Satellite firms and space agencies order single exhibition models for trade fairs and museum halls. A small model shop, which builds them to order, needs a floor-standing model of an optical Earth observation satellite. Visitors should recognise the telescope and see its mirrors, four solar wings set in a cross, radiators, star trackers and antennas. The stand should draw little attention to itself.

The exhibit travels often. One or two people unpack it, open the wings by hand and set the satellite on its stand. Nothing may drop if they let go too early: a wing stays at the angle where it is left, and the satellite stays on the stand before it is fastened. The wings then lock open. No tool may be needed for the wings. The stand comes apart into flat pieces. The hall is dry and heated, offers no power, and visitors do touch things.

| Need | Target or limit |
|---|---|
| Yearly volume | 6 |
| Span, wings open | 1.0 to 1.3 m |
| Satellite packed, wings on | within 850 × 350 × 350 mm |
| Middle of the telescope's opening | 1.2 to 1.6 m above the floor |
| Footprint on the floor | at most 850 mm across |
| Mass with stand | at most 35 kg |
| Push at 1.5 m height, any direction | 50 N without tipping |
| Sway of the body under 10 N from the side | at most 6 mm |
| Force at the tip of an unlocked wing | 10 N without damage |
| Build cost | at most €9,000 each, with any tooling paid off within two years |

---

**1. Start from the case and the careless hand**

The span is over a metre, but the case is only 350 mm wide, so the wings must fold. The worst handling load is 10 N at the tip of an unlocked wing. Tipping and sway size the stand. Stations below are millimetres along the telescope from the wings' front faces, positive toward its opening.

**2. An eight-sided body gives every function a face**

Four faces carry wings and four slanted ones carry radiators. A square box would leave the radiators behind the wing roots. The octagon is 216 mm wide and 242 mm high; its slants are 89 mm wide and take 84 mm radiators.

Two bent skins of 1.5 mm aluminium lie on eight 8 mm square bars, between a 4 mm aluminium deck and a 3 mm ABS rear plate. The bars put threads behind the thin skin, where the hinges pull.

**3. Wings fold forward**

Each wing is 450 × 185 mm and starts 14 mm off its face. The span is 1,170 mm over the top and bottom wings and 1,144 mm sideways.

- Folded to the rear, on pins 5 mm behind them, the wings would reach station -466. With the foremost antenna at 512, that makes 978 mm, too long for the case.
- Folded forward they end at 462, behind the opening at 477. The packed length stays 736 mm.

A wing is a 4 mm aluminium lattice with a 0.5 mm sheet bonded behind it. Across the first full line of pockets 53 mm of rib remains: 10 N × 423 mm / (53 × 4² / 6) = 30 MPa, leaving out the sheet and the wing's own weight.

**4. Root hinges that hold by friction**

A wing with its fittings weighs on its hinges with about 1.4 N m. A detent would hold only at set angles, so each hinge is a friction joint. Disc springs press a brass leaf between a hard-anodised fork and bush with 700 N. With a friction of 0.3 on two faces at 3.2 mm mean radius, one hinge gives 2 × 700 × 0.3 × 0.0032 = 1.3 N m, and a pair about 2.7.

The bush slides in the outer ear, so no ear has to bend. Its flange ends 0.1 mm above the fork's floor and so cannot turn by more than about a degree; the moving leaf does not unscrew the bolt. Flats on the leaf meet that floor at 0 and 90°.

**5. Stays that part in the middle**

Two stays run from the middle ring to each wing, 441 mm between pins. Under 10 N at the tip of a locked wing, each carries 10 × 456 / 193 / 2 = 12 N.

A pinned knee would fold flat only if its links differed by 136 mm, the distance along the telescope between the end pins when folded. It would also need a lock. A hooked half lap under a sliding sleeve needs neither unequal links nor a knee pin. The sleeve is 36 mm long and slides back 24 mm, which clears the lap by 1 mm. An O-ring holds it with an estimated 4 N, against 0.1 N of its own weight.

The rods are 5 mm drawn C45 steel. An unhooked inner half bears 10 N at its tip: 10 × 223 mm / 6.4 mm³ in the M5 thread's core is 350 MPa, below the roughly 560 MPa of drawn bar. Springs of 190 N hold each end with about 0.2 N m, against 0.07 N m of weight.

**6. A telescope with something inside**

The barrel is acrylic tube, turned to 189 mm outside. It holds a 176 mm concave mirror, a baffle and a small mirror on four thin vanes. Gold film covers most of it, and a bronze rim finishes its edge.

Two truss bays of twelve flat bars surround it. Bonding 24 bars one by one needs a jig and hours of work, and a mould would be paid for by twelve bays a year. Each bay is therefore printed in one piece in nylon powder, lying down so that the layers run along the bars. One 8 mm acrylic ring joins the bays, and another closes the front one.

**7. A clear blade for a stand**

With the axis at 1,200 mm and raised by 22°, the middle of the opening is at 1,200 + 477 × sin 22° = 1,379 mm.

A metal post would be slimmer but plainly visible, so pylon and base are clear acrylic. The 25 mm pylon, 399 mm wide at its foot, bends about 4 mm under 10 N on the body. At 20 mm it would bend 1.95 times as far, nearly 8 mm.

Two aluminium angles clamp the pylon's foot to the base. Stock angle, 80 mm high, would not pack flat, so each is screwed up from two flat bars: one of 80 × 8 mm stands against the pylon, one of 70 × 12 mm lies on the base, and six M4 screws join them. If the lying bar were only 8 mm thick, the 9 mm screw heads would break out of the standing bar's lower edge.

The base bolts pull 88 mm from the edge over which the foot would tip, and 47 mm from the joint between the bars. Under 10 N on the body that joint bears 10 N × 1,165 mm / 88 × 47 = 6 N m. Tightened to 2 N m, its screws press with an estimated 15 kN and keep it shut up to 15 kN × 12 mm / 6 = 30 N m, so it adds no sway. A push of 50 N at 1.5 m brings 39 N m; the joint then starts to gape, but its screws hold up to 15 kN × 6 mm = 90 N m.

The 760 mm base stands on eight feet on a 720 mm circle. The nearest tipping edge is 360 × cos 22.5° - 9 = 324 mm from the estimated centre of mass. The pieces add up to 31.6 kg; even at 29 kg it tips only at 284 N × 324 / 1,500 = 61 N. A 600 mm circle would give 51 N, which is no margin.

The satellite's centre of mass lies ahead of the saddle, so screws alone would let it nose over before they are in. It is lowered over an aluminium tongue, 28 × 20 mm, that enters a socket 56 mm deep across the two lower bars. The tongue takes about 10 N m with the wings folded. The satellite comes off only by being lifted clear.

**8. Making six a year without moulds**

- Laser: deck, skins, rear plate, rings, mirror cell, saddle, plaque, wing lattices and sheets, engraved radiators, gold film. The skins are then bent on a brake.
- Router: base and pylon, with polished edges.
- Saw and drill jig: body bars and the flat bars of the foot angles.
- Lathe: barrel, rim, mirrors, baffle, hoods, thrusters, spacers, sleeves, and the disc, patch and whip antennas. Rods and eyes also get milled faces.
- Mill: hinge forks, leaves and bushes, root lugs, wing anchors, tongue. Inside corners of their outlines have a radius for the cutter.
- Resin printing: trackers, sensor brackets, equipment boxes, and the dome, cone and large antennas.
- Nylon powder: truss bays, spider, tongue socket.
- Bought: screws, nuts, washers, disc springs, O-rings, heat-set inserts, key pins, cross dowels, feet.

There are no cables or hoses.

**9. Assembly and service**

1. Screw up the foot angles from their bars. Bolt pylon and angles to the base; add saddle and tongue.
2. Screw the lower bars to the deck, the socket across them, then the other bars. Bond on the skins and screw on the forks.
3. Join mirror cell, mirror, baffle and barrel; apply the rear film. Screw this unit to the deck from inside the body.
4. Slide on the rear truss, the middle ring with its lugs, the front film, the front truss and the front ring. Add the collar film.
5. Insert the spider through the opening and bond on the rim. Add antennas, trackers and boxes.
6. Close the rear and bond on the radiators.
7. Lower the body onto the tongue and fit four saddle screws.
8. Fit wings and stays.

Hinges, stays and lugs are screwed and can be replaced. The optics are bonded in for good.

**10. Check against the brief**

- Volume: met; no piece needs a mould.
- Span: met, 1,144 and 1,170 mm; 1,000 to 1,300 mm allowed.
- Packed size: met, about 736 × 293 × 286 mm over antennas and tracker hoods, within 850 × 350 × 350 mm.
- Height of the opening: met, 1,379 mm, between 1,200 and 1,600 mm.
- Footprint: met, 760 of 850 mm.
- Mass: met by the sum of the pieces, 31.6 kg, or 34.1 kg with base and pylon of 28 mm sheet, against 35 kg; to be weighed.
- Tipping: met by calculation, 61 N at 29 kg and about 67 N at 31.6 kg, against 50 N.
- Sway: to be tested; 4 to 5 mm expected at 25 mm. The foot also takes 22 mm sheet, which would bend (25 / 22)³ = 1.47 times as far, up to 7.3 mm against 6; the pylon's sheet must measure at least 24 mm.
- 10 N at an unlocked wing: to be tested. The tightest piece is the brass leaf, at about 240 MPa with the wing's weight added, against roughly 300 MPa.
- Wings stay where left: to be tested. The reserve is gone if friction falls to 0.16; stronger springs are then needed.
- Wings lock open, without tools: met; two sleeves, slid by hand, lock each wing.
- Stand that draws little attention: met for the clear pylon, base and saddle; the aluminium foot angles and their bolts stay visible, and the buyer has yet to say whether they may.
- Satellite held before fastening: to be tested. It nods by about 0.6° as play closes, and by up to an estimated 1.5° in all as the nylon gives.
- Flat stand: met. Base and pylon are flat sheets. The saddle's tongue unscrews and lies flat too, 20 mm thick against the pylon's 25 mm, and each foot angle comes apart into two flat bars, 8 and 12 mm thick.
- Cost: not costed. Stock sheet, tube and bar, printed trusses and the absence of moulds serve it. Before release, parts, hours and tooling spread over twelve models must be added up against €9,000.
- Recognition: met for wings, radiators, trackers, antennas and the large mirror. The small one faces inward behind its hub; the large one needs a reflecting face, not paint, to show it.
- Touch: open. The wings reach 572 mm sideways, past the base's 380 mm; their 1 mm corners must be rounded further, and the antennas' strength under a hand worked out.
- No power: met; nothing is driven or lit.

Two compromises remain. A wing pushed home at its tip can touch the folded stays' sleeves and rest up to an estimated 0.4° short of its stop. The large antenna overlaps the edge of the telescope's opening by 12.5 mm, and each disc antenna by 4 mm; the buyer must still be asked about these overlaps.

design.py (build123d, millimetres) builds the pieces and their assembly, and ends with product, the parts list, where each made piece names the folder of its shop programs. Its other words: bodies: what moves as one, the first standing still; joins: how the copies of a body hold; joints: a tree, each at 0 in the pose drawn; stops: copies that meet at the end of a range; order: each copy with the way it comes from, and how far; show: about six seconds of the product at work; yearly: how many are made in a year; spec: the ratings, loads, sizes and flows of such a product; drives: what moves each axis. Part 1 of 2:

FILE: design.py
"""Exhibition model of an optical Earth observation satellite on its clear stand.

The model is passive: no motor, lamp or cable. Its four wings turn by hand on friction
hinges. Two stays lock each wing open; with their sleeves drawn back the stay halves
unhook and lie flat, and the wings fold along the telescope for packing. The model
lifts off the tongue on its saddle, and the pylon unbolts from the base.
"""
import math
from collections import namedtuple

from build123d import *


# ---- Stations along the telescope axis, from the wings' front faces toward the aperture
ELEVATION = 22
AXIS_HEIGHT = 1200  # above the floor, at the wings
DECK_FRONT, DECK_T = 45, 4
BUS_L = 220
REAR_T = 3
BAY_L, RING_T = 197, 8
APERTURE = 477
BUS_FRONT = DECK_FRONT - DECK_T
BUS_REAR = BUS_FRONT - BUS_L
MID_RING = DECK_FRONT + BAY_L
FRONT_RING = MID_RING + RING_T + BAY_L
FRONT_FACE = FRONT_RING + RING_T

# ---- Octagon of bus, deck and middle ring; angles run from the far side up over the top
SIDE_FACE, SIDE_HALF = 108, 52
TOP_FACE, TOP_HALF = 121, 51
FACES = [(0, SIDE_FACE), (90, TOP_FACE), (180, SIDE_FACE), (270, TOP_FACE)]
SLANT_L = math.hypot(SIDE_FACE - TOP_HALF, TOP_FACE - SIDE_HALF)
SLANT_ANGLE = math.degrees(math.atan2(SIDE_FACE - TOP_HALF, TOP_FACE - SIDE_HALF))

# ---- Bus
SKIN_T, SKIN_BEND_R, SKIN_SEAM = 1.5, 1.5, 0.8
SKIN_L = BUS_L - SKIN_SEAM
SKIN_HOLES = {2.5: 3.5, 4: 5}  # wide for the scatter of four bends
LONGERON = 8  # square bar
END_THREAD, END_DRILL = 9, 12  # M3 in each end of a longeron
DECK_BORE = 120
RADIATOR_L, RADIATOR_W, RADIATOR_T = 216, 84, 1
TILE, SEAM_W, SEAM_DEPTH = 6, 0.15, 0.3  # the radiators' mirror tiles
PANEL_W, PANEL_TONGUE = 102, 66  # radiators on the wings' faces; a tongue lies between the hinge forks
SIDE_PANEL_AT, SIDE_PANEL_L, SIDE_PANEL_NOTCH = -1, 174, 12
STRIP_AT, STRIP_L, STRIP_NOTCH = 16.5, 24, 6
THRUSTER_AT = (66, 72)
DOME_AT = (0, -112)
WHIP_AT = 102
THRUSTER_BASE_D, THRUSTER_THROAT_D, THRUSTER_D, THRUSTER_L, THRUSTER_BASE_L = 12, 10, 22, 24, 5
DOME_D, DOME_NECK_D, DOME_NECK_L = 24, 12, 30
WHIP_D, WHIP_L, WHIP_CAP_D, WHIP_CAP_T = 7, 28, 11, 3
WHIP_THREAD, WHIP_DRILL = 7, 9  # M3 in its foot
STUB_D, STUB_HOLE, STUB_L = 5, 5.1, 2.8  # pegs of the rear fittings

# ---- Telescope
# Cast tube scatters by 1 on its diameter and 0.5 on its wall: the outside and both seats are turned.
TUBE_D, TUBE_WALL = 190, 4
BARREL_D, SEAT_D, LEAD_IN = 189, 185, 0.5
SPACER_D, SPACER_L, SPACER_CIRCLE, SPACERS = 12, 10, 150, 6
BARREL_REAR = DECK_FRONT + SPACER_L
RIM_L = 10  # the trim that caps the barrel's thin front edge
RIM_WALL = 1
BARREL_FRONT = APERTURE - RIM_WALL
BARREL_L = BARREL_FRONT - BARREL_REAR
BARREL_BORE = TUBE_D - 2 * TUBE_WALL
CEMENT_PLAY, PRINT_PLAY = 0.4, 0.8  # of cut and of printed pieces on the turned faces
KEY_D, KEY_L, KEY_HOLE, KEY_NOTCH, KEY_SINK, KEY_ANGLE = 4, 6, 4.1, 4.4, 0.1, 270  # pins that clock mirror cell and spider
WRAP_T, WRAP_START, WRAP_MARGIN, WRAP_SEAM = 0.3, 76, 0.5, 0.6
WRAP_ANGLE = 270  # the seam lies underneath
WRAPS = {
    "rear": (WRAP_START, MID_RING - WRAP_MARGIN),
    "front": (MID_RING + RING_T + WRAP_MARGIN, FRONT_RING - WRAP_MARGIN),
    "collar": (FRONT_FACE + WRAP_MARGIN, APERTURE - RIM_L - WRAP_MARGIN),
}
NODE_R = 103
END_NODES, MID_NODES = (0, 65), (33, 90)  # in one quarter, on the end rings and on the middle ring
STRUT_W, STRUT_T, STRUT_OFFSET = 14, 5, 5
PEG_D, PEG_HOLE, PEG_L, PEG_DEPTH = 4, 4.5, 3.6, 4.5
FRONT_RING_D = 222
RING_LUG_R, RING_LUG_HALF, RING_LUG_ROOT = 120, 13, 26
DISC_LUG_R, DISC_LUG_HALF, DISC_LUG_ROOT = 115, 6, 12
BOX_ANGLES = (31, 149, 214, 326)
BOX_REAR, BOX_L, BOX_TOP = 82, 76, 112
BOX_REAR_HALF, BOX_FRONT_HALF, BOX_DRAFT, BOX_FILLET = 21, 9, 5, 2.5
BOX_PEGS, WRAP_HOLE = (20, 55), 8  # from the box's rear end

# ---- Dummy optics
CELL_T, CELL_BORE = 8, 90
INSERT_D, INSERT_L = 5.6, 6  # the hole that the insert's 6.3 knurl melts into
PRIMARY_D, PRIMARY_T, PRIMARY_R, PRIMARY_BORE, PRIMARY_LAND = 176, 12, 800, 40, 50
PRIMARY_BACK = BARREL_REAR + CELL_T
PRIMARY_SEAT, PILOT_D, PILOT_L = 7.5, CELL_BORE - CEMENT_PLAY, 3
BAFFLE_D, BAFFLE_NOSE_D, BAFFLE_BORE, BAFFLE_STEP, BAFFLE_L = 44, 39, 36, 40, 75
SPIDER_AT, SPIDER_L, SPIDER_WALL, VANE_T, VANES = 392, 16, 2, 1.2, 4
KEY_STATIONS = (BARREL_REAR + CELL_T / 2, SPIDER_AT + CELL_T / 2)
HUB_D, HUB_WALL = 48, 2
SECONDARY_D, SECONDARY_T, SECONDARY_SAG = 44, 6, 1.2
SPIGOT_D, SPIGOT_HOLE, SPIGOT_L = 10, 10.3, 5

# ---- Antennas and sensors on the front ring
ANTENNA_R = 106
ANTENNA_PEG_L, ANTENNA_HOLE = 7.5, 4.3  # through the ring, against a knock
DISC_ANGLES, CONE_ANGLES, LARGE_ANGLE = (156, 336), (105, 285), 228
DISC_POST_D, DISC_AT, DISC_D, DISC_T, DISC_PIN_D, DISC_PIN_L = 7, 31, 35, 3, 3, 10
DISC_FOOT_D, DISC_FOOT_T = 10, 2
LARGE_POST_D, LARGE_AT, LARGE_D, LARGE_T, LARGE_CAP_D, LARGE_CAP_AT = 10, 24, 52, 4, 14, 39
DISH_HUB_D, DISH_HUB_T, DISH_EDGE_R, DISH_ROD_AT, DISH_ROD_D, DISH_ROD_L = 18, 3, 1.5, 14, 3, 14
GIMBAL_AT, GIMBAL_D, GIMBAL_BORE, GIMBAL_W, TRUNNION_AT, TRUNNION_D, TRUNNION_L = 8, 13, 5, 12, 17, 5, 18
CONE_POST_D, CONE_AT, CONE_FLANGE_D, CONE_FLANGE_T, CONE_FOOT = 11, 31, 21, 2, 2
CONE_D, CONE_TIP_D, CONE_L, CONE_TURNS, CONE_RIDGE = 14, 3, 24, 5, 1
SENSOR_ANGLES = (62, 242)
RING_LUG_ANGLES = CONE_ANGLES + SENSOR_ANGLES
SENSOR_W, SENSOR_L, SENSOR_IN, SENSOR_OUT, SENSOR_EYE_R = 22, 26, 108, 132, 126
SENSOR_PEG_R = 114
PATCH_D, PATCH_T, PATCH_BOSS_D, PATCH_BOSS_T = 30, 3, 18, 3
EYE_HOOD_D, EYE_HOOD_L, EYE_HOOD_BORE = 11, 15, 8

# ---- Star trackers on the deck's slanted edges
LOWER_TRACKERS, UPPER_TRACKERS = (230, 310), (45, 135)
TRACKER_R, TRACKER_FOOT, TRACKER_FOOT_W = 112.5, 8, 14
TRACKER_PEGS = (-4, 4)
HEAD, HEAD_L = 18, 24
SMALL_HOOD_AT, SMALL_HOOD_LEAN = (23, 12), 50  # outward and forward of the foot; degrees to the rear
LARGE_HOOD_AT, LARGE_HOOD_LEAN = (15, 52), 25
SMALL_HOOD = (18, 21, 22, 16)  # root diameter, mouth diameter, length, diameter of the floor inside
LARGE_HOOD = (18, 40, 64, 21)
HOOD_WALL = 1.2
ARM_L, ARM_H, ARM_BOX, PEDESTAL_D, PEDESTAL_L = 88, 12, 14, 21, 12
ARM_NOTCH_AT, ARM_NOTCH_W, ARM_NOTCH_DEPTH = 61, 7, 5
PORTS, PORT_D, PORT_DEPTH = (-2.5, 2.5), 2.5, 1.5  # dummy connectors in both sides of the box

# ---- Wings; x runs along the telescope, y along the hinge, z outward from the bus face
WING_L, WING_W, WING_GAP = 450, 185, 14
LATTICE_T, CELL_SHEET_T = 4, 0.5  # aluminium, bonded with epoxy
WING_T = LATTICE_T + CELL_SHEET_T
ROWS, ROW_PITCH, POCKET_W, POCKET_R = 12, 14.5, 11, 1
PERIODS, PERIOD, LONG_POCKET, SHORT_POCKET = 15, 30, 18, 6
WING_HOLE = 2.6  # ISO 273 coarse for M2, so that the leaves can be set to the forks
WING_FOLD = 90

# ---- Root hinges
HINGE_X, HINGE_Y, HINGE_Z = 5, 43.5, 7.5
HINGE_BORE = 3.1
FORK_W, FORK_L, FORK_BASE, FORK_EAR_R, FORK_SCREW = 14, 34, 2.5, 5, 13
LEAF_W, LEAF_T, LEAF_BOSS_R, LEAF_END = 6.5, 4, 4.5, 38
# A bush slides in the outer ear and presses the leaf on the inner ear, so no ear has to bend.
# Its flange stands on the fork's floor and can't turn, so the leaf drags neither springs nor bolt.
# The springs press with 700 N: two hinges then hold 2.7 N m, against 1.4 of a wing's weight.
BUSH_D, BUSH_L, BUSH_BORE, SLOT_PLAY = 7, 5, 7.1, 0.5
FLANGE_T, FLANGE_PLAY = 1.5, 0.1
FORK_SLOT = LEAF_W + FLANGE_T + SLOT_PLAY
LEAF_Y = HINGE_Y - FLANGE_T / 2
LEAF_STOP = (5, 9)  # the flats that meet the fork's floor, open and folded
LEAF_SCREWS = (24, 34)
FOOT_T = 3  # of the wing anchors
MILL_R = 2.2  # inside corners of the milled fittings

# ---- Stays
# Each eye turns on a shoulder screw that is drawn up hard with thread locker; its springs press with 190 N and hold 0.2 N m,
# three times the weight of a stay half. Rod, eye, pivot, lug and anchor all bear 10 N at the tip of an unhooked half.
PIVOT_BORE, EYE_BORE = 3.1, 4.1
LUG_W, LUG_R, LUG_STAND_OFF, LUG_CHAMFER = 10, 4, 5.5, 2
# Two spigots on the lug's foot sit in reamed holes of the middle ring and aim the stays within 0.12 degrees.
# A screw with a dry nylon patch goes through the ring into each spigot, at 0.3 N m over the drag of the patch:
# the acrylic has no thread, is wetted by nothing and carries 11 MPa.
LUG_FOOT_L, LUG_FOOT_W, LUG_FOOT_T, LUG_SCREW, LUG_SCREW_Y, LUG_SCREW_Z = 33, 9, 4, 3, 12, -6.5
LUG_HOLE, LUG_PLAY, LUG_SPIGOT_L = 5, 0.05, 4
ANCHOR_W, ANCHOR_R, ANCHOR_L, ANCHOR_SCREWS = 6, 4, 35, (9, 31)
EYE_D, EYE_L, EYE_T, EYE_FLAT = 8, 18, 4.6, 7
# A rod screws into its eye, which sets the stay's length and turns the hook the right way; a thin nut locks it.
# It is bright drawn steel, threaded at its full diameter: the thread's core yields at 3.6 N m, or 16 N at the tip.
ROD_D, ROD_ENGAGED, ROD_CHAMFER = 5, 6, 0.5
ROD_THREAD_L, EYE_THREAD_L, EYE_DRILL = 10, 8, 9.5
ROOT_PIN = Vector(MID_RING - LUG_STAND_OFF, (LUG_W + EYE_T) / 2, EYE_D / 2)
WING_PIN = Vector(6.5, 68, 375)
ANCHOR_Y = WING_PIN.Y - (EYE_T + ANCHOR_W) / 2
STAY = WING_PIN - ROOT_PIN
SKEW = math.degrees(math.asin(STAY.Y / STAY.length))
INNER_L = 236  # from the root pin to the middle of the lap
OUTER_L = STAY.length - INNER_L
LAP_L, HOOK, LAP_PLAY = 10, 1.6, 0.2  # hooked half lap under the sleeve
LAP_LEAD, HOOK_LEAD = 0.7, 0.4  # chamfers that draw the hooks together from 1 mm aside
SLEEVE_D, SLEEVE_BORE, SLEEVE_L, SLEEVE_SCREW, SLEEVE_LEAD = 8.5, 5.1, 36, 4, 0.8
# An O-ring on the inner rod, squeezed 20%, holds the sleeve wherever it is slid, with about 4 N.
O_RING_BORE, O_RING_CORD, GROOVE_W, GROOVE_AT = 3.5, 1, 1.3, 9  # behind the middle of the lap
# The set screw is only the sleeve's stop: it is fixed flush with thread locker, clear of its track's floor.
SLEEVE_TRAVEL, TRACK_DEPTH = 24, 0.9
STAY_LEAN = math.degrees(math.atan2(-STAY.X, STAY.Z))
INNER_FOLD = 90 + STAY_LEAN
OUTER_FOLD = STAY_LEAN + math.degrees(math.asin((WING_PIN.X - ROD_D / 2) / (OUTER_L + LAP_L / 2 - ROD_CHAMFER)))

# ---- Stand
# The exhibit tips at 67 N pushed 1.5 m above the floor, over a fifth of its weight.
FEET_D, FEET_T, FEET_CIRCLE, FEET = 30, 10, 720, 8
BASE_D, BASE_T, BASE_X = 760, 25, 70
BASE_TOP = FEET_T + BASE_T
PYLON_T = 25  # 10 N from the side moves the model under 5 mm
PYLON_REAR, PYLON_RAKE = -100, 16
PYLON_NOSE = -48  # station of the pylon's front corner under the saddle
PYLON_SCREWS, DOWEL_DROP, DOWEL_D, DOWEL_HOLE, PYLON_DRILL = (-150, -95), 25, 10, 10.1, 38
# Two angles clamp the pylon's foot; their wide holes take any sheet from 22 to 28 thick.
# Each is screwed up from two flat bars, a standing cheek and a lying bar, and comes apart for packing.
ANGLE_L, ANGLE_LEG, ANGLE_T = 300, 80, 8
ANGLE_BAR_W, ANGLE_BAR_T = 70, 12  # thick enough to keep the screws' heads inside the cheek's lower edge
ANGLE_SCREWS, ANGLE_SINK = (-125, -75, -25, 25, 75, 125), 8.96  # ISO 10642 M4
ANGLE_THREAD, ANGLE_DRILL = 15, 18
ANGLE_BOLTS, ANGLE_BOLT_AT, ANGLE_HOLE = (-110, 110), 55, 11
SADDLE_REAR, SADDLE_FRONT, SADDLE_W, SADDLE_T, SADDLE_R = -175, -25, 110, 10, 6
SADDLE_SCREWS = (-122, -38)
# The model is lowered over a tongue on the saddle, which enters a socket across the keels. The model's centre lies ahead of
# the saddle, and the tongue takes that moment (10 N m with the wings folded): let go before any screw is in, the model
# nods 0.6 degrees and stays. It comes off only by being lifted the whole depth of the socket.
TONGUE_AT = sum(PYLON_SCREWS) / 2
TONGUE_W, TONGUE_T, TONGUE_H, TONGUE_TIP_W, TONGUE_TAPER = 28, 20, 86, 10, 20
TONGUE_FOOT_L, TONGUE_FOOT_T, TONGUE_R = 80, 6, 3.5
SOCKET_H, SOCKET_WALL, SOCKET_PLAY, SOCKET_MOUTH, SOCKET_FLOOR, SOCKET_RIB, SOCKET_PAD = 56, 6, 0.6, 4, 8, 4, 14
SOCKET_SCREWS = PYLON_SCREWS
SOCKET_RELIEF = 6  # holes over the rear saddle screws, whose tips pass the keels if the saddle's sheet runs thin
HATCH_L, HATCH_W, HATCH_R = 88, 28, 4  # the tongue's way through the skins
PLAQUE_SIDE, PLAQUE_T, PLAQUE_AT = 264, 4, (92, AXIS_HEIGHT - 672)

# ---- Fasteners (ISO 4762, 7045, 7380, 10642, 4026, 4035, 10511, 7089, 7093, 2338)
CLEARANCE = {2: 2.4, 2.5: 2.9, 3: 3.4, 4: 4.5, 6: 6.6, 8: 9}
PITCH = {1.6: 0.35, 2: 0.4, 2.5: 0.45, 3: 0.5, 4: 0.7, 5: 0.8, 6: 1}
COUNTERSINK = 6.72  # ISO 10642 M3
WASHER_T, FOOT_WASHER_T, THIN_NUT_T = 0.8, 2, 2.5
# Disc springs, stacked in series: outside, bore, thickness, discs, height as fitted
Stack = namedtuple("Stack", "d bore t discs height")
HINGE_SPRING = Stack(8, 3.2, 2 * 0.5, 4, 4.2)  # free 4.8; each disc is a nested pair, drawn as one
PIVOT_SPRING = Stack(8, 4.2, 0.4, 3, 1.4)  # free 1.8
PYLON_SPRING = Stack(18, 6.2, 0.8, 1, 1)  # free 1.5; keeps 1000 N on the saddle as the acrylic creeps
# Shoulder screws: thread, shoulder diameter and length, head diameter and height, key
Shoulder = namedtuple("Shoulder", "thread d length head_d head_h key")
PIVOT = Shoulder(3, 4, EYE_T + PIVOT_SPRING.height, 6, 3, 2)
ROOT_THREAD_L, ANCHOR_THREAD_L = 4, 12
SET_SCREW_D, SET_SCREW_L = 1.6, 2.5
EDGE = 0.3
DRILL_POINT = 0.3  # length of a 118 degree point, as a part of the drill's diameter

ON_FLOOR = (Align.CENTER, Align.CENTER, Align.MIN)
HANGING = (Align.CENTER, Align.CENTER, Align.MAX)
SIDES = (1, -1)


def polar(radius, angle):
    return radius * math.cos(math.radians(angle)), radius * math.sin(math.radians(angle))


def around(radius, count, start=0):
    return [polar(radius, start + 360 * k / count) for k in range(count)]


def radial(radius, angle, z):
    """A plane on a cylinder about z, with its normal outward."""
    return Plane((*polar(radius, angle), z), z_dir=(*polar(1, angle), 0))


def nodes(quarter):
    angles = {turn % 360 for angle in quarter for turn in (angle, 180 - angle, 180 + angle, -angle)}
    return [polar(NODE_R, angle) for angle in sorted(angles)]


def on_faces(across, height):
    """Points in a plate's plane, to both sides of the middle of each wing's bus face."""
    points = []
    for angle, face in FACES:
        for side in SIDES:
            point = Vector(face + height, side * across).rotate(Axis.Z, angle)
            points.append((point.X, point.Y))
    return points


def octagon(inset=0):
    """Corners of the bus section, counter-clockwise from the lower end of the far side."""
    side = (SIDE_FACE - inset, SIDE_HALF - inset * math.tan(math.radians(SLANT_ANGLE / 2)))
    top = (TOP_HALF - inset * math.tan(math.radians(45 - SLANT_ANGLE / 2)), TOP_FACE - inset)
    half = [(side[0], -side[1]), side, top, (-top[0], top[1])]
    return half + [(-x, -y) for x, y in half]


LONGERON_POINTS = on_faces(HINGE_Y, -SKIN_T - LONGERON / 2)
SPACER_POINTS = around(SPACER_CIRCLE / 2, SPACERS)
NODE_POINTS, MID_NODE_POINTS = nodes(END_NODES), nodes(MID_NODES)
TRACKER_POINTS = [tuple(Vector(TRACKER_R, y).rotate(Axis.Z, a))[:2] for a in UPPER_TRACKERS + LOWER_TRACKERS for y in TRACKER_PEGS]
SENSOR_POINTS = [polar(SENSOR_PEG_R, a) for a in SENSOR_ANGLES]
BOX_POINTS = [(angle, BOX_REAR + z) for angle in BOX_ANGLES for z in BOX_PEGS]
ANTENNA_POINTS = [polar(ANTENNA_R, a) for a in (*DISC_ANGLES, *CONE_ANGLES, LARGE_ANGLE)]
LUG_POINTS = on_faces(LUG_SCREW_Y, LUG_SCREW_Z)
THRUSTER_POINTS = [(x * THRUSTER_AT[0], y * THRUSTER_AT[1]) for x in SIDES for y in SIDES]
WHIP_POINTS = [(side * WHIP_AT, 0) for side in SIDES]
STUB_POINTS = [(x, -y) for x, y in (*THRUSTER_POINTS, DOME_AT)]  # as seen from the rear
FORK_STATIONS = [HINGE_X + side * FORK_SCREW for side in SIDES]
SADDLE_POINTS = [(x, side * HINGE_Y) for x in SADDLE_SCREWS for side in SIDES]
SOCKET_POINTS = [(x - TONGUE_AT, side * HINGE_Y) for x in SOCKET_SCREWS for side in SIDES]
RELIEF_POINTS = [(SADDLE_SCREWS[0] - TONGUE_AT, side * HINGE_Y) for side in SIDES]
BASE_POINTS = [(x, side * (PYLON_T / 2 + ANGLE_BOLT_AT)) for side in SIDES for x in ANGLE_BOLTS]
CLAMP_POINTS = [(BASE_X + x, ANGLE_BOLT_AT) for x in ANGLE_BOLTS]
WING_POINTS = [(z - WING_GAP, side * LEAF_Y) for side in SIDES for z in LEAF_SCREWS] + [
    (WING_PIN.Z + z - WING_GAP, side * ANCHOR_Y) for side in SIDES for z in ANCHOR_SCREWS]

# The craft's frame: z along the telescope, x toward the far wing, y toward the top wing.
CRAFT = Pos(0, 0, AXIS_HEIGHT) * Rot(0, -ELEVATION, 0) * Plane.YZ.location
# The saddle's underside: x along the telescope, z toward the bus.
SADDLE = Pos(0, 0, AXIS_HEIGHT) * Rot(0, -ELEVATION, 0) * Pos(0, 0, -TOP_FACE - SADDLE_T)
FLIP = Rot(180, 0, 0)


def pylon_point(station, drop=0):
    """A point of the pylon, in its own plane, so far under the saddle."""
    point = (SADDLE * Pos(station, 0, -drop)).position
    return point.X, point.Z - BASE_TOP


def turned(*profile):
    """A piece turned about z from its (radius, z) corners."""
    with BuildPart() as piece:
        with BuildSketch(Plane.XZ):
            Polygon(*profile, align=None)
        revolve(axis=Axis.Z)
    return piece.part


def blind_hole(diameter, depth):
    """What a twist drill takes out under z = 0."""
    return turned((0, 0), (diameter / 2, 0), (diameter / 2, -depth), (0, -depth - DRILL_POINT * diameter))


# ================================================================ Stand

def make_base():
    with BuildPart() as base:
        Cylinder(BASE_D / 2, BASE_T, align=ON_FLOOR)
        with Locations(*BASE_POINTS):
            Hole(CLEARANCE[8] / 2)
    return base.part


def make_pylon():
    nose = pylon_point(PYLON_NOSE)
    heel = (PYLON_REAR, nose[1] - (nose[0] - PYLON_REAR) * math.tan(math.radians(ELEVATION)))
    toe = (nose[0] + nose[1] * math.tan(math.radians(PYLON_RAKE)), 0)
    screw_hole = blind_hole(CLEARANCE[6], PYLON_DRILL)
    with BuildPart() as pylon:
        with BuildSketch():
            Polygon((PYLON_REAR, 0), toe, nose, heel, align=None)
        extrude(amount=PYLON_T)
        with Locations(*CLAMP_POINTS):
            Hole(CLEARANCE[8] / 2)
        for station in PYLON_SCREWS:
            with Locations(pylon_point(station, DOWEL_DROP)):
                Hole(DOWEL_HOLE / 2)
            with Locations(Plane((*pylon_point(station), PYLON_T / 2), z_dir=(*polar(1, 90 + ELEVATION), 0))):
                add(screw_hole, mode=Mode.SUBTRACT)
    return pylon.part


def make_foot_cheek():
    """Flat bar along x that stands against the pylon; the angle's heel is on the axis"""
    with BuildPart() as cheek:
        Box(ANGLE_L, ANGLE_T, ANGLE_LEG, align=(Align.CENTER, Align.MIN, Align.MIN))
        with Locations(*[Plane((x, 0, ANGLE_BOLT_AT), z_dir=(0, 1, 0)) for x in ANGLE_BOLTS]):
            Hole(CLEARANCE[8] / 2)
        with Locations(*[Plane((x, 0, ANGLE_BAR_T / 2), z_dir=(0, -1, 0)) for x in ANGLE_SCREWS]):
            CounterSinkHole(CLEARANCE[4] / 2, ANGLE_SINK / 2, counter_sink_angle=90)
    return cheek.part


def make_foot_bar():
    """Flat bar along x that lies on the base, tapped M4 in the edge that meets the cheek"""
    tap_hole = blind_hole(4 - PITCH[4], ANGLE_DRILL)
    with BuildPart() as bar:
        with Locations((0, ANGLE_T, 0)):
            Box(ANGLE_L, ANGLE_BAR_W, ANGLE_BAR_T, align=(Align.CENTER, Align.MIN, Align.MIN))
        with Locations(*[(x, ANGLE_BOLT_AT, 0) for x in ANGLE_BOLTS]):
            Hole(ANGLE_HOLE / 2)
        with Locations(*[Plane((x, ANGLE_T, ANGLE_BAR_T / 2), z_dir=(0, -1, 0)) for x in ANGLE_SCREWS]):
            add(tap_hole, mode=Mode.SUBTRACT)
            Hole(4 / 2, ANGLE_THREAD)
    return bar.part


def make_saddle():
    with BuildPart() as saddle:
        with BuildSketch():
            with Locations(((SADDLE_REAR + SADDLE_FRONT) / 2, 0)):
                RectangleRounded(SADDLE_FRONT - SADDLE_REAR, SADDLE_W, SADDLE_R)
        extrude(amount=SADDLE_T)
        with Locations(*SADDLE_POINTS):
            Hole(CLEARANCE[4] / 2)
        with Locations(*[(x, 0) for x in PYLON_SCREWS]):
            Hole(CLEARANCE[6] / 2)
    return saddle.part


def tongue_outline():
    shoulder = TONGUE_H - TONGUE_TAPER
    half = [(TONGUE_FOOT_L / 2, 0), (TONGUE_FOOT_L / 2, TONGUE_FOOT_T), (TONGUE_W / 2, TONGUE_FOOT_T), (TONGUE_W / 2, shoulder), (TONGUE_TIP_W / 2, TONGUE_H)]
    with BuildSketch() as outline:
        Polygon(*half, *[(-x, y) for x, y in reversed(half)], align=None)
        fillet([nearest(outline, (side * x, y)) for x, y in half[2:] for side in SIDES], TONGUE_R)
    return outline.sketch


def make_saddle_tongue():
    """Stands along y on two feet, which the pylon screws draw onto the saddle"""
    with BuildPart() as tongue:
        extrude(tongue_outline(), amount=TONGUE_T / 2, both=True)
        with Locations(*[Plane((x - TONGUE_AT, 0, 0), z_dir=(0, 1, 0)) for x in PYLON_SCREWS]):
            Hole(CLEARANCE[6] / 2)
    return tongue.part


def make_plaque():
    with BuildPart() as plaque:
        with BuildSketch() as outline:
            Polygon((-PLAQUE_SIDE / 2, 0), (PLAQUE_SIDE / 2, 0), (0, PLAQUE_SIDE * math.sqrt(3) / 2), align=None)
            fillet(outline.vertices(), 2)
        extrude(amount=PLAQUE_T)
    return plaque.part


# ================================================================ Bus

def make_deck():
    with BuildPart() as deck:
        with BuildSketch():
            Polygon(*octagon(), align=None)
            Circle(DECK_BORE / 2, mode=Mode.SUBTRACT)
        extrude(amount=DECK_T)
        with Locations(*SPACER_POINTS):
            Hole(CLEARANCE[4] / 2)
        with Locations(*NODE_POINTS, *TRACKER_POINTS):
            Hole(PEG_HOLE / 2)
        with Locations(*[(x, y, DECK_T) for x, y in LONGERON_POINTS]):
            CounterSinkHole(CLEARANCE[3] / 2, COUNTERSINK / 2, counter_sink_angle=90)
    return deck.part


def make_rear_plate():
    with BuildPart() as plate:
        with BuildSketch():
            Polygon(*octagon(), align=None)
        extrude(amount=REAR_T)
        with Locations(*STUB_POINTS):
            Hole(STUB_HOLE / 2)
        with Locations(*WHIP_POINTS):
            Hole(CLEARANCE[3] / 2)
        with Locations(*[(x, y, REAR_T) for x, y in LONGERON_POINTS]):
            CounterSinkHole(CLEARANCE[3] / 2, COUNTERSINK / 2, counter_sink_angle=90)
    return plate.part


def longeron(cross_holes):
    """Square bar along x, tapped M3 in both ends and across at each (station, thread)."""
    tap_hole = blind_hole(3 - PITCH[3], END_DRILL)
    with BuildPart() as bar:
        with Locations((BUS_L / 2, 0, 0)):
            Box(BUS_L, LONGERON, LONGERON)
        with Locations(Plane((0, 0, 0), z_dir=(-1, 0, 0)), Plane((BUS_L, 0, 0), z_dir=(1, 0, 0))):
            add(tap_hole, mode=Mode.SUBTRACT)
            Hole(3 / 2, END_THREAD)
        for station, thread in cross_holes:
            with Locations((station - BUS_REAR, 0, 0)):
                Hole(thread / 2)
    return bar.part


LONGERON_HOLES = [(station, 2.5) for station in FORK_STATIONS]
KEEL_HOLES = LONGERON_HOLES + [(station, 4) for station in SADDLE_SCREWS + SOCKET_SCREWS]
SADDLE_HOLES = [(station, SKIN_HOLES[4]) for station in SADDLE_SCREWS]


def make_longeron():
    return longeron(LONGERON_HOLES)


def make_keel():
    return longeron(KEEL_HOLES)


def make_tongue_socket():
    """A ribbed tower on a bridge between the keels, with a funnel at its mouth"""
    long, wide = TONGUE_W + 2 * SOCKET_WALL, TONGUE_T + 2 * SOCKET_WALL
    pad = HINGE_Y - SOCKET_PAD / 2
    with BuildPart() as socket:
        with BuildSketch():
            Rectangle(long, 2 * HINGE_Y)
            with Locations(*[(0, side * HINGE_Y) for side in SIDES]):
                SlotCenterToCenter(SOCKET_SCREWS[1] - SOCKET_SCREWS[0], SOCKET_PAD)
        extrude(amount=SOCKET_FLOOR)
        Box(long, wide, SOCKET_H, align=ON_FLOOR)
        with BuildSketch(*[Plane.YZ.offset(side * (long - SOCKET_RIB) / 2) for side in SIDES]):
            Polygon((-pad, SOCKET_FLOOR), (pad, SOCKET_FLOOR), (wide / 2, SOCKET_H), (-wide / 2, SOCKET_H), align=None)
        extrude(amount=SOCKET_RIB / 2, both=True)
        Box(TONGUE_W + SOCKET_PLAY, TONGUE_T + SOCKET_PLAY, SOCKET_H, align=ON_FLOOR, mode=Mode.SUBTRACT)
        chamfer(socket.faces().sort_by(Axis.Z)[0].inner_wires()[0].edges(), SOCKET_MOUTH)
        with Locations(*SOCKET_POINTS):
            Hole(CLEARANCE[4] / 2)
        with Locations(*RELIEF_POINTS):
            Hole(SOCKET_RELIEF / 2)
    return socket.part


def make_far_skin():
    with BuildPart() as skin:
        with BuildSketch(Plane.XY.offset(SKIN_SEAM / 2)) as section:
            Polygon(*octagon(), align=None)
            fillet(section.vertices(), SKIN_BEND_R + SKIN_T)
            with BuildSketch(mode=Mode.SUBTRACT) as room:
                Polygon(*octagon(SKIN_T), align=None)
                fillet(room.vertices(), SKIN_BEND_R)
        extrude(amount=SKIN_L)
        split(bisect_by=Plane.YZ.offset(SKIN_SEAM / 2))
        for station in FORK_STATIONS:
            z = station - BUS_REAR
            with Locations(Plane((HINGE_Y, 0, z), z_dir=(0, 1, 0)), *[Plane((0, side * HINGE_Y, z), z_dir=(1, 0, 0)) for side in SIDES]):
                Hole(SKIN_HOLES[2.5] / 2)
        for station, diameter in SADDLE_HOLES:
            with Locations(Plane((HINGE_Y, -TOP_FACE, station - BUS_REAR), z_dir=(0, -1, 0))):
                Hole(diameter / 2, 2 * SKIN_T)
        with BuildSketch(Plane.XZ.offset(TOP_FACE)):
            with Locations((0, TONGUE_AT - BUS_REAR)):
                RectangleRounded(HATCH_W, HATCH_L, HATCH_R)
        extrude(amount=-SKIN_T, mode=Mode.SUBTRACT)
    return skin.part


def make_near_skin():
    with BuildPart() as skin:
        mirror(make_far_skin(), about=Plane.YZ)
    return skin.part


def radiator_outline(length, width, notch=0):
    """From x = 0; for the length of the notch it is only as wide as the tongue."""
    with BuildSketch() as outline:
        with Locations(((length + notch) / 2, 0)):
            Rectangle(length - notch, width)
        if notch:
            with Locations((notch / 2, 0)):
                Rectangle(notch, PANEL_TONGUE)
    return outline.sketch


def seams(length, width, notch=0):
    """The seams between the tiles in runs, one tile apart: (start of the first, its way, the step to the next, count)."""
    tongue = PANEL_TONGUE if notch else width
    across, along, beside = Vector(0, TILE), Vector(TILE, 0), (width - tongue) // 2 // TILE
    runs = [(Vector(TILE, -tongue / 2), Vector(0, tongue), along, notch // TILE),
            (Vector(notch + TILE, -width / 2), Vector(0, width), along, (length - notch) // TILE - 1),
            (Vector(notch, TILE - width / 2), Vector(length - notch, 0), across, beside),
            (Vector(0, TILE - tongue / 2), Vector(length, 0), across, tongue // TILE - 1),
            (Vector(notch, tongue / 2), Vector(length - notch, 0), across, beside)]
    return [run for run in runs if run[-1]]


def radiator(*sizes):
    grooves = [Pos(start + run / 2 + step * k + (0, 0, RADIATOR_T)) * Box(run.X or SEAM_W, run.Y or SEAM_W, SEAM_DEPTH, align=HANGING)
               for start, run, step, count in seams(*sizes) for k in range(count)]
    with BuildPart() as panel:
        extrude(radiator_outline(*sizes), amount=RADIATOR_T)
        add(grooves, mode=Mode.SUBTRACT, clean=False)
    return panel.part


RADIATORS = {
    "Radiator": (RADIATOR_L, RADIATOR_W),
    "Side radiator": (SIDE_PANEL_L, PANEL_W, SIDE_PANEL_NOTCH),
    "Radiator strip": (STRIP_L, PANEL_W, STRIP_NOTCH),
}


def make_radiator():
    return radiator(*RADIATORS["Radiator"])


def make_side_radiator():
    return radiator(*RADIATORS["Side radiator"])


def make_radiator_strip():
    return radiator(*RADIATORS["Radiator strip"])


def peg(diameter, length):
    """Corners of a chamfered peg under z = 0, from the axis outward."""
    return [(0, -length), (diameter / 2 - EDGE, -length), (diameter / 2, EDGE - length), (diameter / 2, 0)]


def locating_peg():
    return turned(*peg(PEG_D, PEG_L), (0, 0))


THRUSTER_OUTSIDE = peg(STUB_D, STUB_L) + [
    (THRUSTER_BASE_D / 2, 0), (THRUSTER_BASE_D / 2, THRUSTER_BASE_L), (THRUSTER_D / 2, THRUSTER_L)]
THRUSTER_INSIDE = [(THRUSTER_D / 2 - HOOD_WALL, THRUSTER_L), (THRUSTER_THROAT_D / 2, THRUSTER_BASE_L + 1), (0, THRUSTER_BASE_L + 1)]


def make_thruster():
    return turned(*THRUSTER_OUTSIDE, *THRUSTER_INSIDE)


def make_whip_antenna():
    tap_hole = blind_hole(3 - PITCH[3], WHIP_DRILL)
    with BuildPart() as whip:
        Cylinder(WHIP_D / 2, WHIP_L, align=ON_FLOOR)
        with Locations((0, 0, WHIP_L)):
            Cylinder(WHIP_CAP_D / 2, WHIP_CAP_T, align=HANGING)
        with Locations(FLIP):
            add(tap_hole, mode=Mode.SUBTRACT)
            Hole(3 / 2, WHIP_THREAD)
    return whip.part


def make_dome_antenna():
    with BuildPart() as dome:
        add(turned(*peg(STUB_D - 0.2, STUB_L), (DOME_NECK_D / 2, 0), (DOME_NECK_D / 2, DOME_NECK_L), (0, DOME_NECK_L)))
        with Locations((0, 0, DOME_NECK_L)):
            Sphere(DOME_D / 2)
    return dome.part


# ================================================================ Telescope

def tube(outside, bore, length):
    with BuildPart() as piece:
        with BuildSketch():
            Circle(outside / 2)
            Circle(bore / 2, mode=Mode.SUBTRACT)
        extrude(amount=length)
    return piece.part


BARREL_SEATS = (CELL_T, BARREL_FRONT - SPIDER_AT)  # depths at the rear and at the aperture
BARREL_HOLES = [(*point, PEG_HOLE) for point in BOX_POINTS] + [(KEY_ANGLE, station, KEY_HOLE) for station in KEY_STATIONS]


def make_barrel():
    """Mirror cell and spider stop on the shoulders of its two seats."""
    with BuildPart() as barrel:
        add(tube(BARREL_D, BARREL_BORE, BARREL_L))
        with Locations(FLIP):
            Hole(SEAT_D / 2, BARREL_SEATS[0])
        with Locations((0, 0, BARREL_L)):
            Hole(SEAT_D / 2, BARREL_SEATS[1])
        ends = barrel.faces().sort_by(Axis.Z)
        chamfer(ends[0].edges() + ends[-1].edges(), LEAD_IN)
        for angle, station, diameter in BARREL_HOLES:
            with Locations(radial(TUBE_D / 2, angle, station - BARREL_REAR)):
                Hole(diameter / 2, 2 * TUBE_WALL)
    return barrel.part


RIM_BORE = BARREL_D + CEMENT_PLAY
RIM_D, RIM_REAR = RIM_BORE + 2 * RIM_WALL, RIM_WALL - RIM_L


def make_aperture_rim():
    """A band round the barrel's end, with a lip that lies on its front edge."""
    return turned((SEAT_D / 2, 0), (RIM_BORE / 2, 0), (RIM_BORE / 2, RIM_REAR), (RIM_D / 2, RIM_REAR), (RIM_D / 2, RIM_WALL), (SEAT_D / 2, RIM_WALL))


def make_spacer():
    return tube(SPACER_D, CLEARANCE[4], SPACER_L)


def wrap_holes(name):
    """(angle from the seam, height) of the holes for the equipment boxes' pegs."""
    start, end = WRAPS[name]
    return [((angle - WRAP_ANGLE) % 360, station - start) for angle, station in BOX_POINTS if start < station < end]


def wrap(name):
    """Gold film rolled round the barrel, with its seam on the x axis."""
    start, end = WRAPS[name]
    with BuildPart() as film:
        add(tube(BARREL_D + 2 * WRAP_T, BARREL_D, end - start))
        Box(BARREL_D, WRAP_SEAM, end - start, align=(Align.MIN, Align.CENTER, Align.MIN), mode=Mode.SUBTRACT)
        for angle, height in wrap_holes(name):
            with Locations(radial(BARREL_D / 2 + WRAP_T, angle, height)):
                Hole(WRAP_HOLE / 2, TUBE_WALL)
    return film.part


def make_rear_wrap():
    return wrap("rear")


def make_front_wrap():
    return wrap("front")


def make_collar_wrap():
    return wrap("collar")


def strut(foot, head):
    """A flat bar on the chord from the node at angle foot (z = 0) to that at head, mitred at both."""
    middle = (foot + head) / 2
    chord, high = polar(NODE_R, (head - foot) / 2)
    low = math.copysign(STRUT_OFFSET, high) - high
    half = STRUT_W / 2 * math.hypot(high - low, BAY_L) / BAY_L
    with BuildPart() as bar:
        with BuildSketch(Plane(polar(chord, middle), x_dir=polar(1, middle + 90), z_dir=polar(1, middle))):
            Polygon((low - half, 0), (low + half, 0), (high + half, BAY_L), (high - half, BAY_L), align=None)
        extrude(amount=STRUT_T / 2, both=True)
        split(bisect_by=Plane.XZ.rotated((0, 0, min(foot, head))), keep=Keep.BOTTOM)
        split(bisect_by=Plane.XZ.rotated((0, 0, max(foot, head))))
    return bar.part


def make_truss_bay():
    """Twelve struts in a zigzag; the nodes at z = BAY_L meet the middle ring."""
    bars = [strut(END_NODES[0], MID_NODES[0]), strut(END_NODES[1], MID_NODES[0]), strut(END_NODES[1], MID_NODES[1])]
    pin = locating_peg()
    with BuildPart() as bay:
        add(bars)
        mirror(about=Plane.XZ)
        mirror(about=Plane.YZ)
        with Locations(*NODE_POINTS, *[Pos(x, y, BAY_L) * FLIP for x, y in MID_NODE_POINTS]):
            add(pin)
    return bay.part


def make_middle_ring():
    with BuildPart() as ring:
        with BuildSketch():
            Polygon(*octagon(), align=None)
            Circle((BARREL_D + CEMENT_PLAY) / 2, mode=Mode.SUBTRACT)
        extrude(amount=RING_T)
        with Locations(*MID_NODE_POINTS):
            Hole(PEG_HOLE / 2)
        with Locations(*LUG_POINTS):
            Hole(LUG_HOLE / 2)
    return ring.part


def make_front_ring():
    lugs = [(RING_LUG_ANGLES, RING_LUG_R, RING_LUG_HALF, RING_LUG_ROOT), (DISC_ANGLES, DISC_LUG_R, DISC_LUG_HALF, DISC_LUG_ROOT)]
    peg_hole = blind_hole(PEG_HOLE, PEG_DEPTH)
    with BuildPart() as ring:
        with BuildSketch():
            Circle(FRONT_RING_D / 2)
            for angles, top, half, root_half in lugs:
                root = math.sqrt((FRONT_RING_D / 2) ** 2 - root_half ** 2) - 1
                with Locations(*[Rot(0, 0, angle) for angle in angles]):
                    Polygon((root, -root_half), (top, -half), (top, half), (root, root_half), align=None)
            Circle((BARREL_D + CEMENT_PLAY) / 2, mode=Mode.SUBTRACT)
        extrude(amount=RING_T)
        with Locations(*[Pos(x, y, 0) * FLIP for x, y in NODE_POINTS + SENSOR_POINTS]):
            add(peg_hole, mode=Mode.SUBTRACT)
        with Locations(*ANTENNA_POINTS):
            Hole(ANTENNA_HOLE / 2)
    return ring.part


def make_equipment_box():
    """A blanket-covered box that sits on the barrel between two struts."""
    seat, pin = BARREL_D / 2 + WRAP_T, locating_peg()
    with BuildPart() as box:
        for radius, inset in ((seat - 3, 0), (BOX_TOP, BOX_DRAFT)):
            with BuildSketch(Plane.YZ.offset(radius)):
                Polygon((inset - BOX_REAR_HALF, inset), (BOX_REAR_HALF - inset, inset),
                        (BOX_FRONT_HALF - inset / 2, BOX_L - inset), (inset / 2 - BOX_FRONT_HALF, BOX_L - inset), align=None)
        loft(ruled=True)
        fillet([edge for edge in box.edges() if edge.center().X > seat], BOX_FILLET)
        Cylinder(seat, BOX_L, align=ON_FLOOR, mode=Mode.SUBTRACT)
        with Locations(*[radial(seat + WRAP_T, 0, z) for z in BOX_PEGS]):
            add(pin)
    return box.part


# ================================================================ Dummy optics

def key_notch(depth):
    """The room of a key pin that comes in from z = 0."""
    with BuildPart() as notch:
        with Locations(Rot(0, 0, KEY_ANGLE) * Pos(BARREL_D / 2, 0, 0)):
            Box(2 * (KEY_L + LEAD_IN), KEY_NOTCH, depth, align=ON_FLOOR)
    return notch.part


def make_mirror_cell():
    notch = key_notch(CELL_T)
    with BuildPart() as cell:
        add(tube(SEAT_D - CEMENT_PLAY, CELL_BORE, CELL_T))
        add(notch, mode=Mode.SUBTRACT)
        with Locations(*SPACER_POINTS):
            Hole(INSERT_D / 2)
    return cell.part


def make_primary_mirror():
    """Its back lies on the mirror cell, with a pilot in the cell's bore."""
    rim, land = (PRIMARY_D / 2, PRIMARY_T), (PRIMARY_LAND / 2, PRIMARY_SEAT)
    with BuildPart() as primary:
        with BuildSketch(Plane.XZ):
            with BuildLine():
                Polyline(land, (PRIMARY_BORE / 2, PRIMARY_SEAT), (PRIMARY_BORE / 2, -PILOT_L), *peg(PILOT_D, PILOT_L)[1:], (PRIMARY_D / 2, 0), rim)
                RadiusArc(rim, land, PRIMARY_R)
            make_face()
        revolve(axis=Axis.Z)
    return primary.part


BAFFLE_SPIGOT = PRIMARY_BORE - 0.1
BAFFLE_OUTSIDE = peg(BAFFLE_SPIGOT, PRIMARY_SEAT)[1:] + [
    (BAFFLE_D / 2, 0), (BAFFLE_D / 2, BAFFLE_STEP), (BAFFLE_NOSE_D / 2, BAFFLE_STEP), (BAFFLE_NOSE_D / 2, BAFFLE_L)]


def make_baffle():
    return turned((BAFFLE_BORE / 2, -PRIMARY_SEAT), *BAFFLE_OUTSIDE, (BAFFLE_BORE / 2, BAFFLE_L))


def make_spider():
    outside, notch = SEAT_D - PRINT_PLAY, key_notch(KEY_STATIONS[1] - SPIDER_AT + KEY_D)
    with BuildPart() as spider:
        with BuildSketch():
            Circle(outside / 2)
            Circle(outside / 2 - SPIDER_WALL, mode=Mode.SUBTRACT)
            with PolarLocations((outside - SPIDER_WALL) / 4, VANES, 45):
                Rectangle((outside - SPIDER_WALL) / 2, VANE_T)
            Circle(HUB_D / 2)
        extrude(amount=SPIDER_L)
        add(notch, mode=Mode.SUBTRACT)
        with Locations((0, 0, SPIDER_L)):
            CounterBoreHole(SPIGOT_HOLE / 2, HUB_D / 2 - HUB_WALL, SPIDER_L - SPIGOT_L)
    return spider.part


def make_secondary_mirror():
    rim, crown = (SECONDARY_D / 2, SECONDARY_T - SECONDARY_SAG), (0, SECONDARY_T)
    with BuildPart() as secondary:
        with BuildSketch(Plane.XZ):
            with BuildLine():
                Polyline(crown, *peg(SPIGOT_D, SPIGOT_L), (SECONDARY_D / 2, 0), rim)
                TangentArc(crown, rim, tangent=(1, 0))
            make_face()
        revolve(axis=Axis.Z)
    return secondary.part


# ================================================================ Antennas and sensors

def make_disc_antenna():
    with BuildPart() as antenna:
        add(turned(*peg(PEG_D, ANTENNA_PEG_L), (DISC_POST_D / 2, 0), (DISC_POST_D / 2, DISC_AT), (0, DISC_AT)))
        Cylinder(DISC_FOOT_D / 2, DISC_FOOT_T, align=ON_FLOOR)
        with Locations((0, 0, DISC_AT)):
            Cylinder(DISC_D / 2, DISC_T, align=ON_FLOOR)
            Cylinder(DISC_PIN_D / 2, DISC_T + DISC_PIN_L, align=ON_FLOOR)
        with Locations((0, 0, DISC_AT + DISC_T + DISC_PIN_L)):
            Cylinder(DISC_POST_D / 2, DISC_T / 2, align=HANGING)
    return antenna.part


def make_large_antenna():
    """A dish on a dummy gimbal; x points outward."""
    with BuildPart() as antenna:
        with Locations((0, 0, LARGE_AT)):
            Cylinder(LARGE_D / 2, LARGE_T, align=ON_FLOOR)
            fillet(antenna.edges().filter_by(GeomType.CIRCLE), DISH_EDGE_R)
            Cylinder(DISH_HUB_D / 2, DISH_HUB_T, align=HANGING)
            Cylinder(DISC_POST_D / 2, LARGE_CAP_AT - LARGE_AT, align=ON_FLOOR)
            with Locations((DISH_ROD_AT, 0, 0)):
                Cylinder(DISH_ROD_D / 2, DISH_ROD_L, align=HANGING)
        with Locations((0, 0, LARGE_CAP_AT)):
            Cylinder(LARGE_CAP_D / 2, DISC_T, align=ON_FLOOR)
        add(turned(*peg(PEG_D, ANTENNA_PEG_L), (LARGE_POST_D / 2, 0), (LARGE_POST_D / 2, LARGE_AT), (0, LARGE_AT)))
        with Locations(Plane((0, 0, TRUNNION_AT), z_dir=(1, 0, 0))):
            Cylinder(TRUNNION_D / 2, TRUNNION_L)
        with Locations(Plane((0, 0, GIMBAL_AT), z_dir=(0, 1, 0))):
            Cylinder(GIMBAL_D / 2, GIMBAL_W)
            Hole(GIMBAL_BORE / 2)
    return antenna.part


def make_cone_antenna():
    start = CONE_AT + CONE_FLANGE_T
    with BuildPart() as antenna:
        add(turned(*peg(PEG_D, ANTENNA_PEG_L), (CONE_POST_D / 2, 0), (CONE_POST_D / 2, CONE_AT), (CONE_FLANGE_D / 2, CONE_AT),
                   (CONE_FLANGE_D / 2, start), (CONE_D / 2, start), (CONE_TIP_D / 2, start + CONE_L), (0, start + CONE_L)))
        Cylinder(CONE_POST_D / 2 + CONE_FOOT, CONE_FOOT, align=ON_FLOOR)
        for turn in range(1, CONE_TURNS + 1):  # the spiral's turns stand as slanted rings
            part = turn / (CONE_TURNS + 1)
            with Locations(Pos(0, 0, start + part * CONE_L) * Rot(12, 0, 0)):
                Cylinder((CONE_D + part * (CONE_TIP_D - CONE_D)) / 2 + CONE_RIDGE, CONE_RIDGE)
    return antenna.part


def make_sensor_bracket():
    """Hooks over a lug of the front ring: x outward from the lug's top, z forward from the ring's rear face."""
    inner, outer, pin = SENSOR_IN - RING_LUG_R, SENSOR_OUT - RING_LUG_R, locating_peg()
    with BuildPart() as bracket:
        with BuildSketch(Plane.XZ):
            Polygon((inner, 0), (inner, -SENSOR_L * 0.7), (0, -SENSOR_L), (outer, -SENSOR_L), (outer, RING_T / 2), (0, RING_T / 2), (0, 0), align=None)
        extrude(amount=SENSOR_W / 2, both=True)
        with Locations((SENSOR_EYE_R - RING_LUG_R, 0, RING_T / 2), Plane((outer, 0, -PATCH_D / 2), z_dir=(1, 0, 0))):
            Hole(STUB_D / 2 + 0.15, PEG_L)
        with Locations(Pos(SENSOR_PEG_R - RING_LUG_R, 0, 0) * FLIP):
            add(pin)
    return bracket.part


PATCH_OUTSIDE = peg(STUB_D, STUB_L) + [
    (PATCH_D / 2, 0), (PATCH_D / 2, PATCH_T), (PATCH_BOSS_D / 2, PATCH_T), (PATCH_BOSS_D / 2 - 1, PATCH_T + PATCH_BOSS_T), (0, PATCH_T + PATCH_BOSS_T)]
EYE_HOOD_OUTSIDE = peg(STUB_D, STUB_L) + [(EYE_HOOD_D / 2, 0), (EYE_HOOD_D / 2, EYE_HOOD_L)]
EYE_HOOD_INSIDE = [(EYE_HOOD_BORE / 2, EYE_HOOD_L), (EYE_HOOD_BORE / 2, EYE_HOOD_L / 2), (0, EYE_HOOD_L / 2)]


def make_patch_antenna():
    return turned(*PATCH_OUTSIDE)


def make_sensor_hood():
    return turned(*EYE_HOOD_OUTSIDE, *EYE_HOOD_INSIDE)


def hood_seat(at, lean):
    """Where a hood stands on its tracker; z looks outward and to the rear."""
    return Pos(at[0], 0, at[1]) * Rot(0, 90 + lean, 0)


SMALL_SEAT, LARGE_SEAT = hood_seat(SMALL_HOOD_AT, SMALL_HOOD_LEAN), hood_seat(LARGE_HOOD_AT, LARGE_HOOD_LEAN)

def make_lower_tracker():
    """Tracker head on its foot: x outward, z forward from the deck."""
    back = (SMALL_SEAT * Pos(0, 0, 2 - HEAD_L)).position
    front = (SMALL_SEAT * Pos(HEAD / 2 - 1, 0, -HEAD_L / 3)).position
    pin = locating_peg()
    with BuildPart() as tracker:
        with BuildSketch(Plane.XZ):
            Polygon((-TRACKER_FOOT / 2, 0), (TRACKER_FOOT / 2, 0), (front.X, front.Z), (back.X, back.Z), (-TRACKER_FOOT / 2, back.Z - 6), align=None)
        extrude(amount=TRACKER_FOOT_W / 2, both=True)
        with BuildSketch(Plane(SMALL_SEAT)):
            RectangleRounded(HEAD, HEAD, 4)
        extrude(amount=-HEAD_L)
        with BuildSketch(Plane(SMALL_SEAT).offset(3 - HEAD_L)):
            RectangleRounded(HEAD + 3, HEAD + 3, 2)
        extrude(amount=-4)
        with Locations(SMALL_SEAT):
            Hole(SPIGOT_HOLE / 2, SPIGOT_L + 0.5)
        with Locations(*[(0, y) for y in TRACKER_PEGS]):
            add(pin)
    return tracker.part


def make_upper_tracker():
    """The same head, with an arm that carries the large tracker and its electronics box."""
    inner = -TRACKER_FOOT / 2 + 1
    with BuildPart() as tracker:
        add(make_lower_tracker())
        with BuildSketch(Plane.XZ):
            Polygon((inner, HEAD), (inner + ARM_H, HEAD_L + 4), (inner + ARM_H, ARM_L - 2 * ARM_BOX), (inner + ARM_H + 6, ARM_L - 1.5 * ARM_BOX),
                    (inner + ARM_H + 3, ARM_L - ARM_BOX), (inner, ARM_L - ARM_BOX / 2), align=None)
        extrude(amount=TRACKER_FOOT_W / 2 - 1, both=True)
        with Locations((0, 0, ARM_L)):
            Box(ARM_BOX - 2, ARM_BOX, ARM_BOX - 2, align=HANGING)
        with Locations(LARGE_SEAT):
            Cylinder(PEDESTAL_D / 2, PEDESTAL_L, align=HANGING)
            Hole(SPIGOT_HOLE / 2, SPIGOT_L + 0.5)
        with BuildSketch(Plane.XZ):
            with Locations((inner, ARM_NOTCH_AT)):
                SlotOverall(2 * ARM_NOTCH_DEPTH, ARM_NOTCH_W)
        extrude(amount=PEDESTAL_D, both=True, mode=Mode.SUBTRACT)
        with Locations(*[Plane((x, side * ARM_BOX / 2, ARM_L - (ARM_BOX - 2) / 2), z_dir=(0, side, 0)) for x in PORTS for side in SIDES]):
            Hole(PORT_D / 2, PORT_DEPTH)
    return tracker.part


def hood_outside(root, mouth, length, floor):
    return peg(SPIGOT_D, SPIGOT_L) + [(root / 2, 0), (mouth / 2, length)]


def hood_inside(root, mouth, length, floor):
    height = length * (floor + 2 * HOOD_WALL - root) / (mouth - root)
    return [(mouth / 2 - HOOD_WALL, length), (floor / 2, height), (0, height)]


def make_small_hood():
    return turned(*hood_outside(*SMALL_HOOD), *hood_inside(*SMALL_HOOD))


def make_large_hood():
    return turned(*hood_outside(*LARGE_HOOD), *hood_inside(*LARGE_HOOD))


# ================================================================ Wings

def pockets():
    """(x, y, length) of each lattice pocket; those under a fitting stay solid."""
    first = (WING_L - (PERIODS - 1) * PERIOD) / 2
    found = []
    for column in range(2 * PERIODS - 1):
        x, length = first + column * PERIOD / 2, SHORT_POCKET if column % 2 else LONG_POCKET
        for row in range(ROWS):
            y = (row - (ROWS - 1) / 2) * ROW_PITCH
            if not any(abs(x - u) < length / 2 + 2 and abs(y - v) < POCKET_W / 2 + 3 for u, v in WING_POINTS):
                found.append((x, y, length))
    return found


def wing_plate(thickness, openings):
    with BuildSketch() as outline:
        with Locations((WING_L / 2, 0)):
            RectangleRounded(WING_L, WING_W, POCKET_R)
    pocket = {length: RectangleRounded(length, POCKET_W, POCKET_R).wire() for length in (LONG_POCKET, SHORT_POCKET)}
    holes = [Pos(point) * Wire.make_circle(WING_HOLE / 2) for point in WING_POINTS]
    with BuildPart() as plate:
        extrude(Face(outline.sketch.wire(), holes + [Pos(x, y) * pocket[length] for x, y, length in openings]), amount=thickness, clean=False)
    return plate.part


def make_wing_lattice():
    return wing_plate(LATTICE_T, pockets())


def make_cell_sheet():
    return wing_plate(CELL_SHEET_T, [])


# The milled fittings lie flat: the pin's axis is z, x runs along the telescope, y outward.

def nearest(sketch, point):
    return sketch.vertices().sort_by_distance((*point, 0))[0]


def fork_outline():
    floor, under = FORK_BASE - HINGE_Z, -HINGE_Z
    with BuildSketch() as outline:
        with BuildLine():
            Polyline((-FORK_EAR_R, 0), (-FORK_EAR_R, floor), (-FORK_L / 2, floor), (-FORK_L / 2, under),
                     (FORK_L / 2, under), (FORK_L / 2, floor), (FORK_EAR_R, floor), (FORK_EAR_R, 0))
            ThreePointArc((FORK_EAR_R, 0), (0, FORK_EAR_R), (-FORK_EAR_R, 0))
        make_face()
        fillet([nearest(outline, (side * FORK_EAR_R, floor)) for side in SIDES], MILL_R)
    return outline.sketch


def make_hinge_fork():
    with BuildPart() as fork:
        extrude(fork_outline(), amount=FORK_W / 2, both=True)
        Hole(HINGE_BORE / 2)
        with Locations((0, 0, FORK_W / 2)):
            Hole(BUSH_BORE / 2, FORK_W / 2)
        with Locations((0, FORK_BASE - HINGE_Z, SLOT_PLAY / 2)):
            Box(FORK_L, 2 * HINGE_Z, FORK_SLOT, align=(Align.CENTER, Align.MIN, Align.CENTER), mode=Mode.SUBTRACT)
        with Locations(*[Plane((side * FORK_SCREW, 0, 0), z_dir=(0, 1, 0)) for side in SIDES]):
            Hole(CLEARANCE[2.5] / 2)
    return fork.part


def flange_outline():
    foot = FORK_BASE - HINGE_Z + FLANGE_PLAY
    with BuildSketch() as outline:
        with BuildLine():
            Polyline((-FORK_EAR_R, 0), (-FORK_EAR_R, foot), (FORK_EAR_R, foot), (FORK_EAR_R, 0))
            ThreePointArc((FORK_EAR_R, 0), (0, FORK_EAR_R), (-FORK_EAR_R, 0))
        make_face()
    return outline.sketch


def make_hinge_bush():
    with BuildPart() as bush:
        with BuildSketch(Plane.XY.offset(-BUSH_L / 2)):
            add(flange_outline())
        extrude(amount=FLANGE_T)
        Cylinder(BUSH_D / 2, BUSH_L)
        chamfer(bush.edges().sort_by(Axis.Z)[-1], EDGE)
        Hole(HINGE_BORE / 2)
    return bush.part
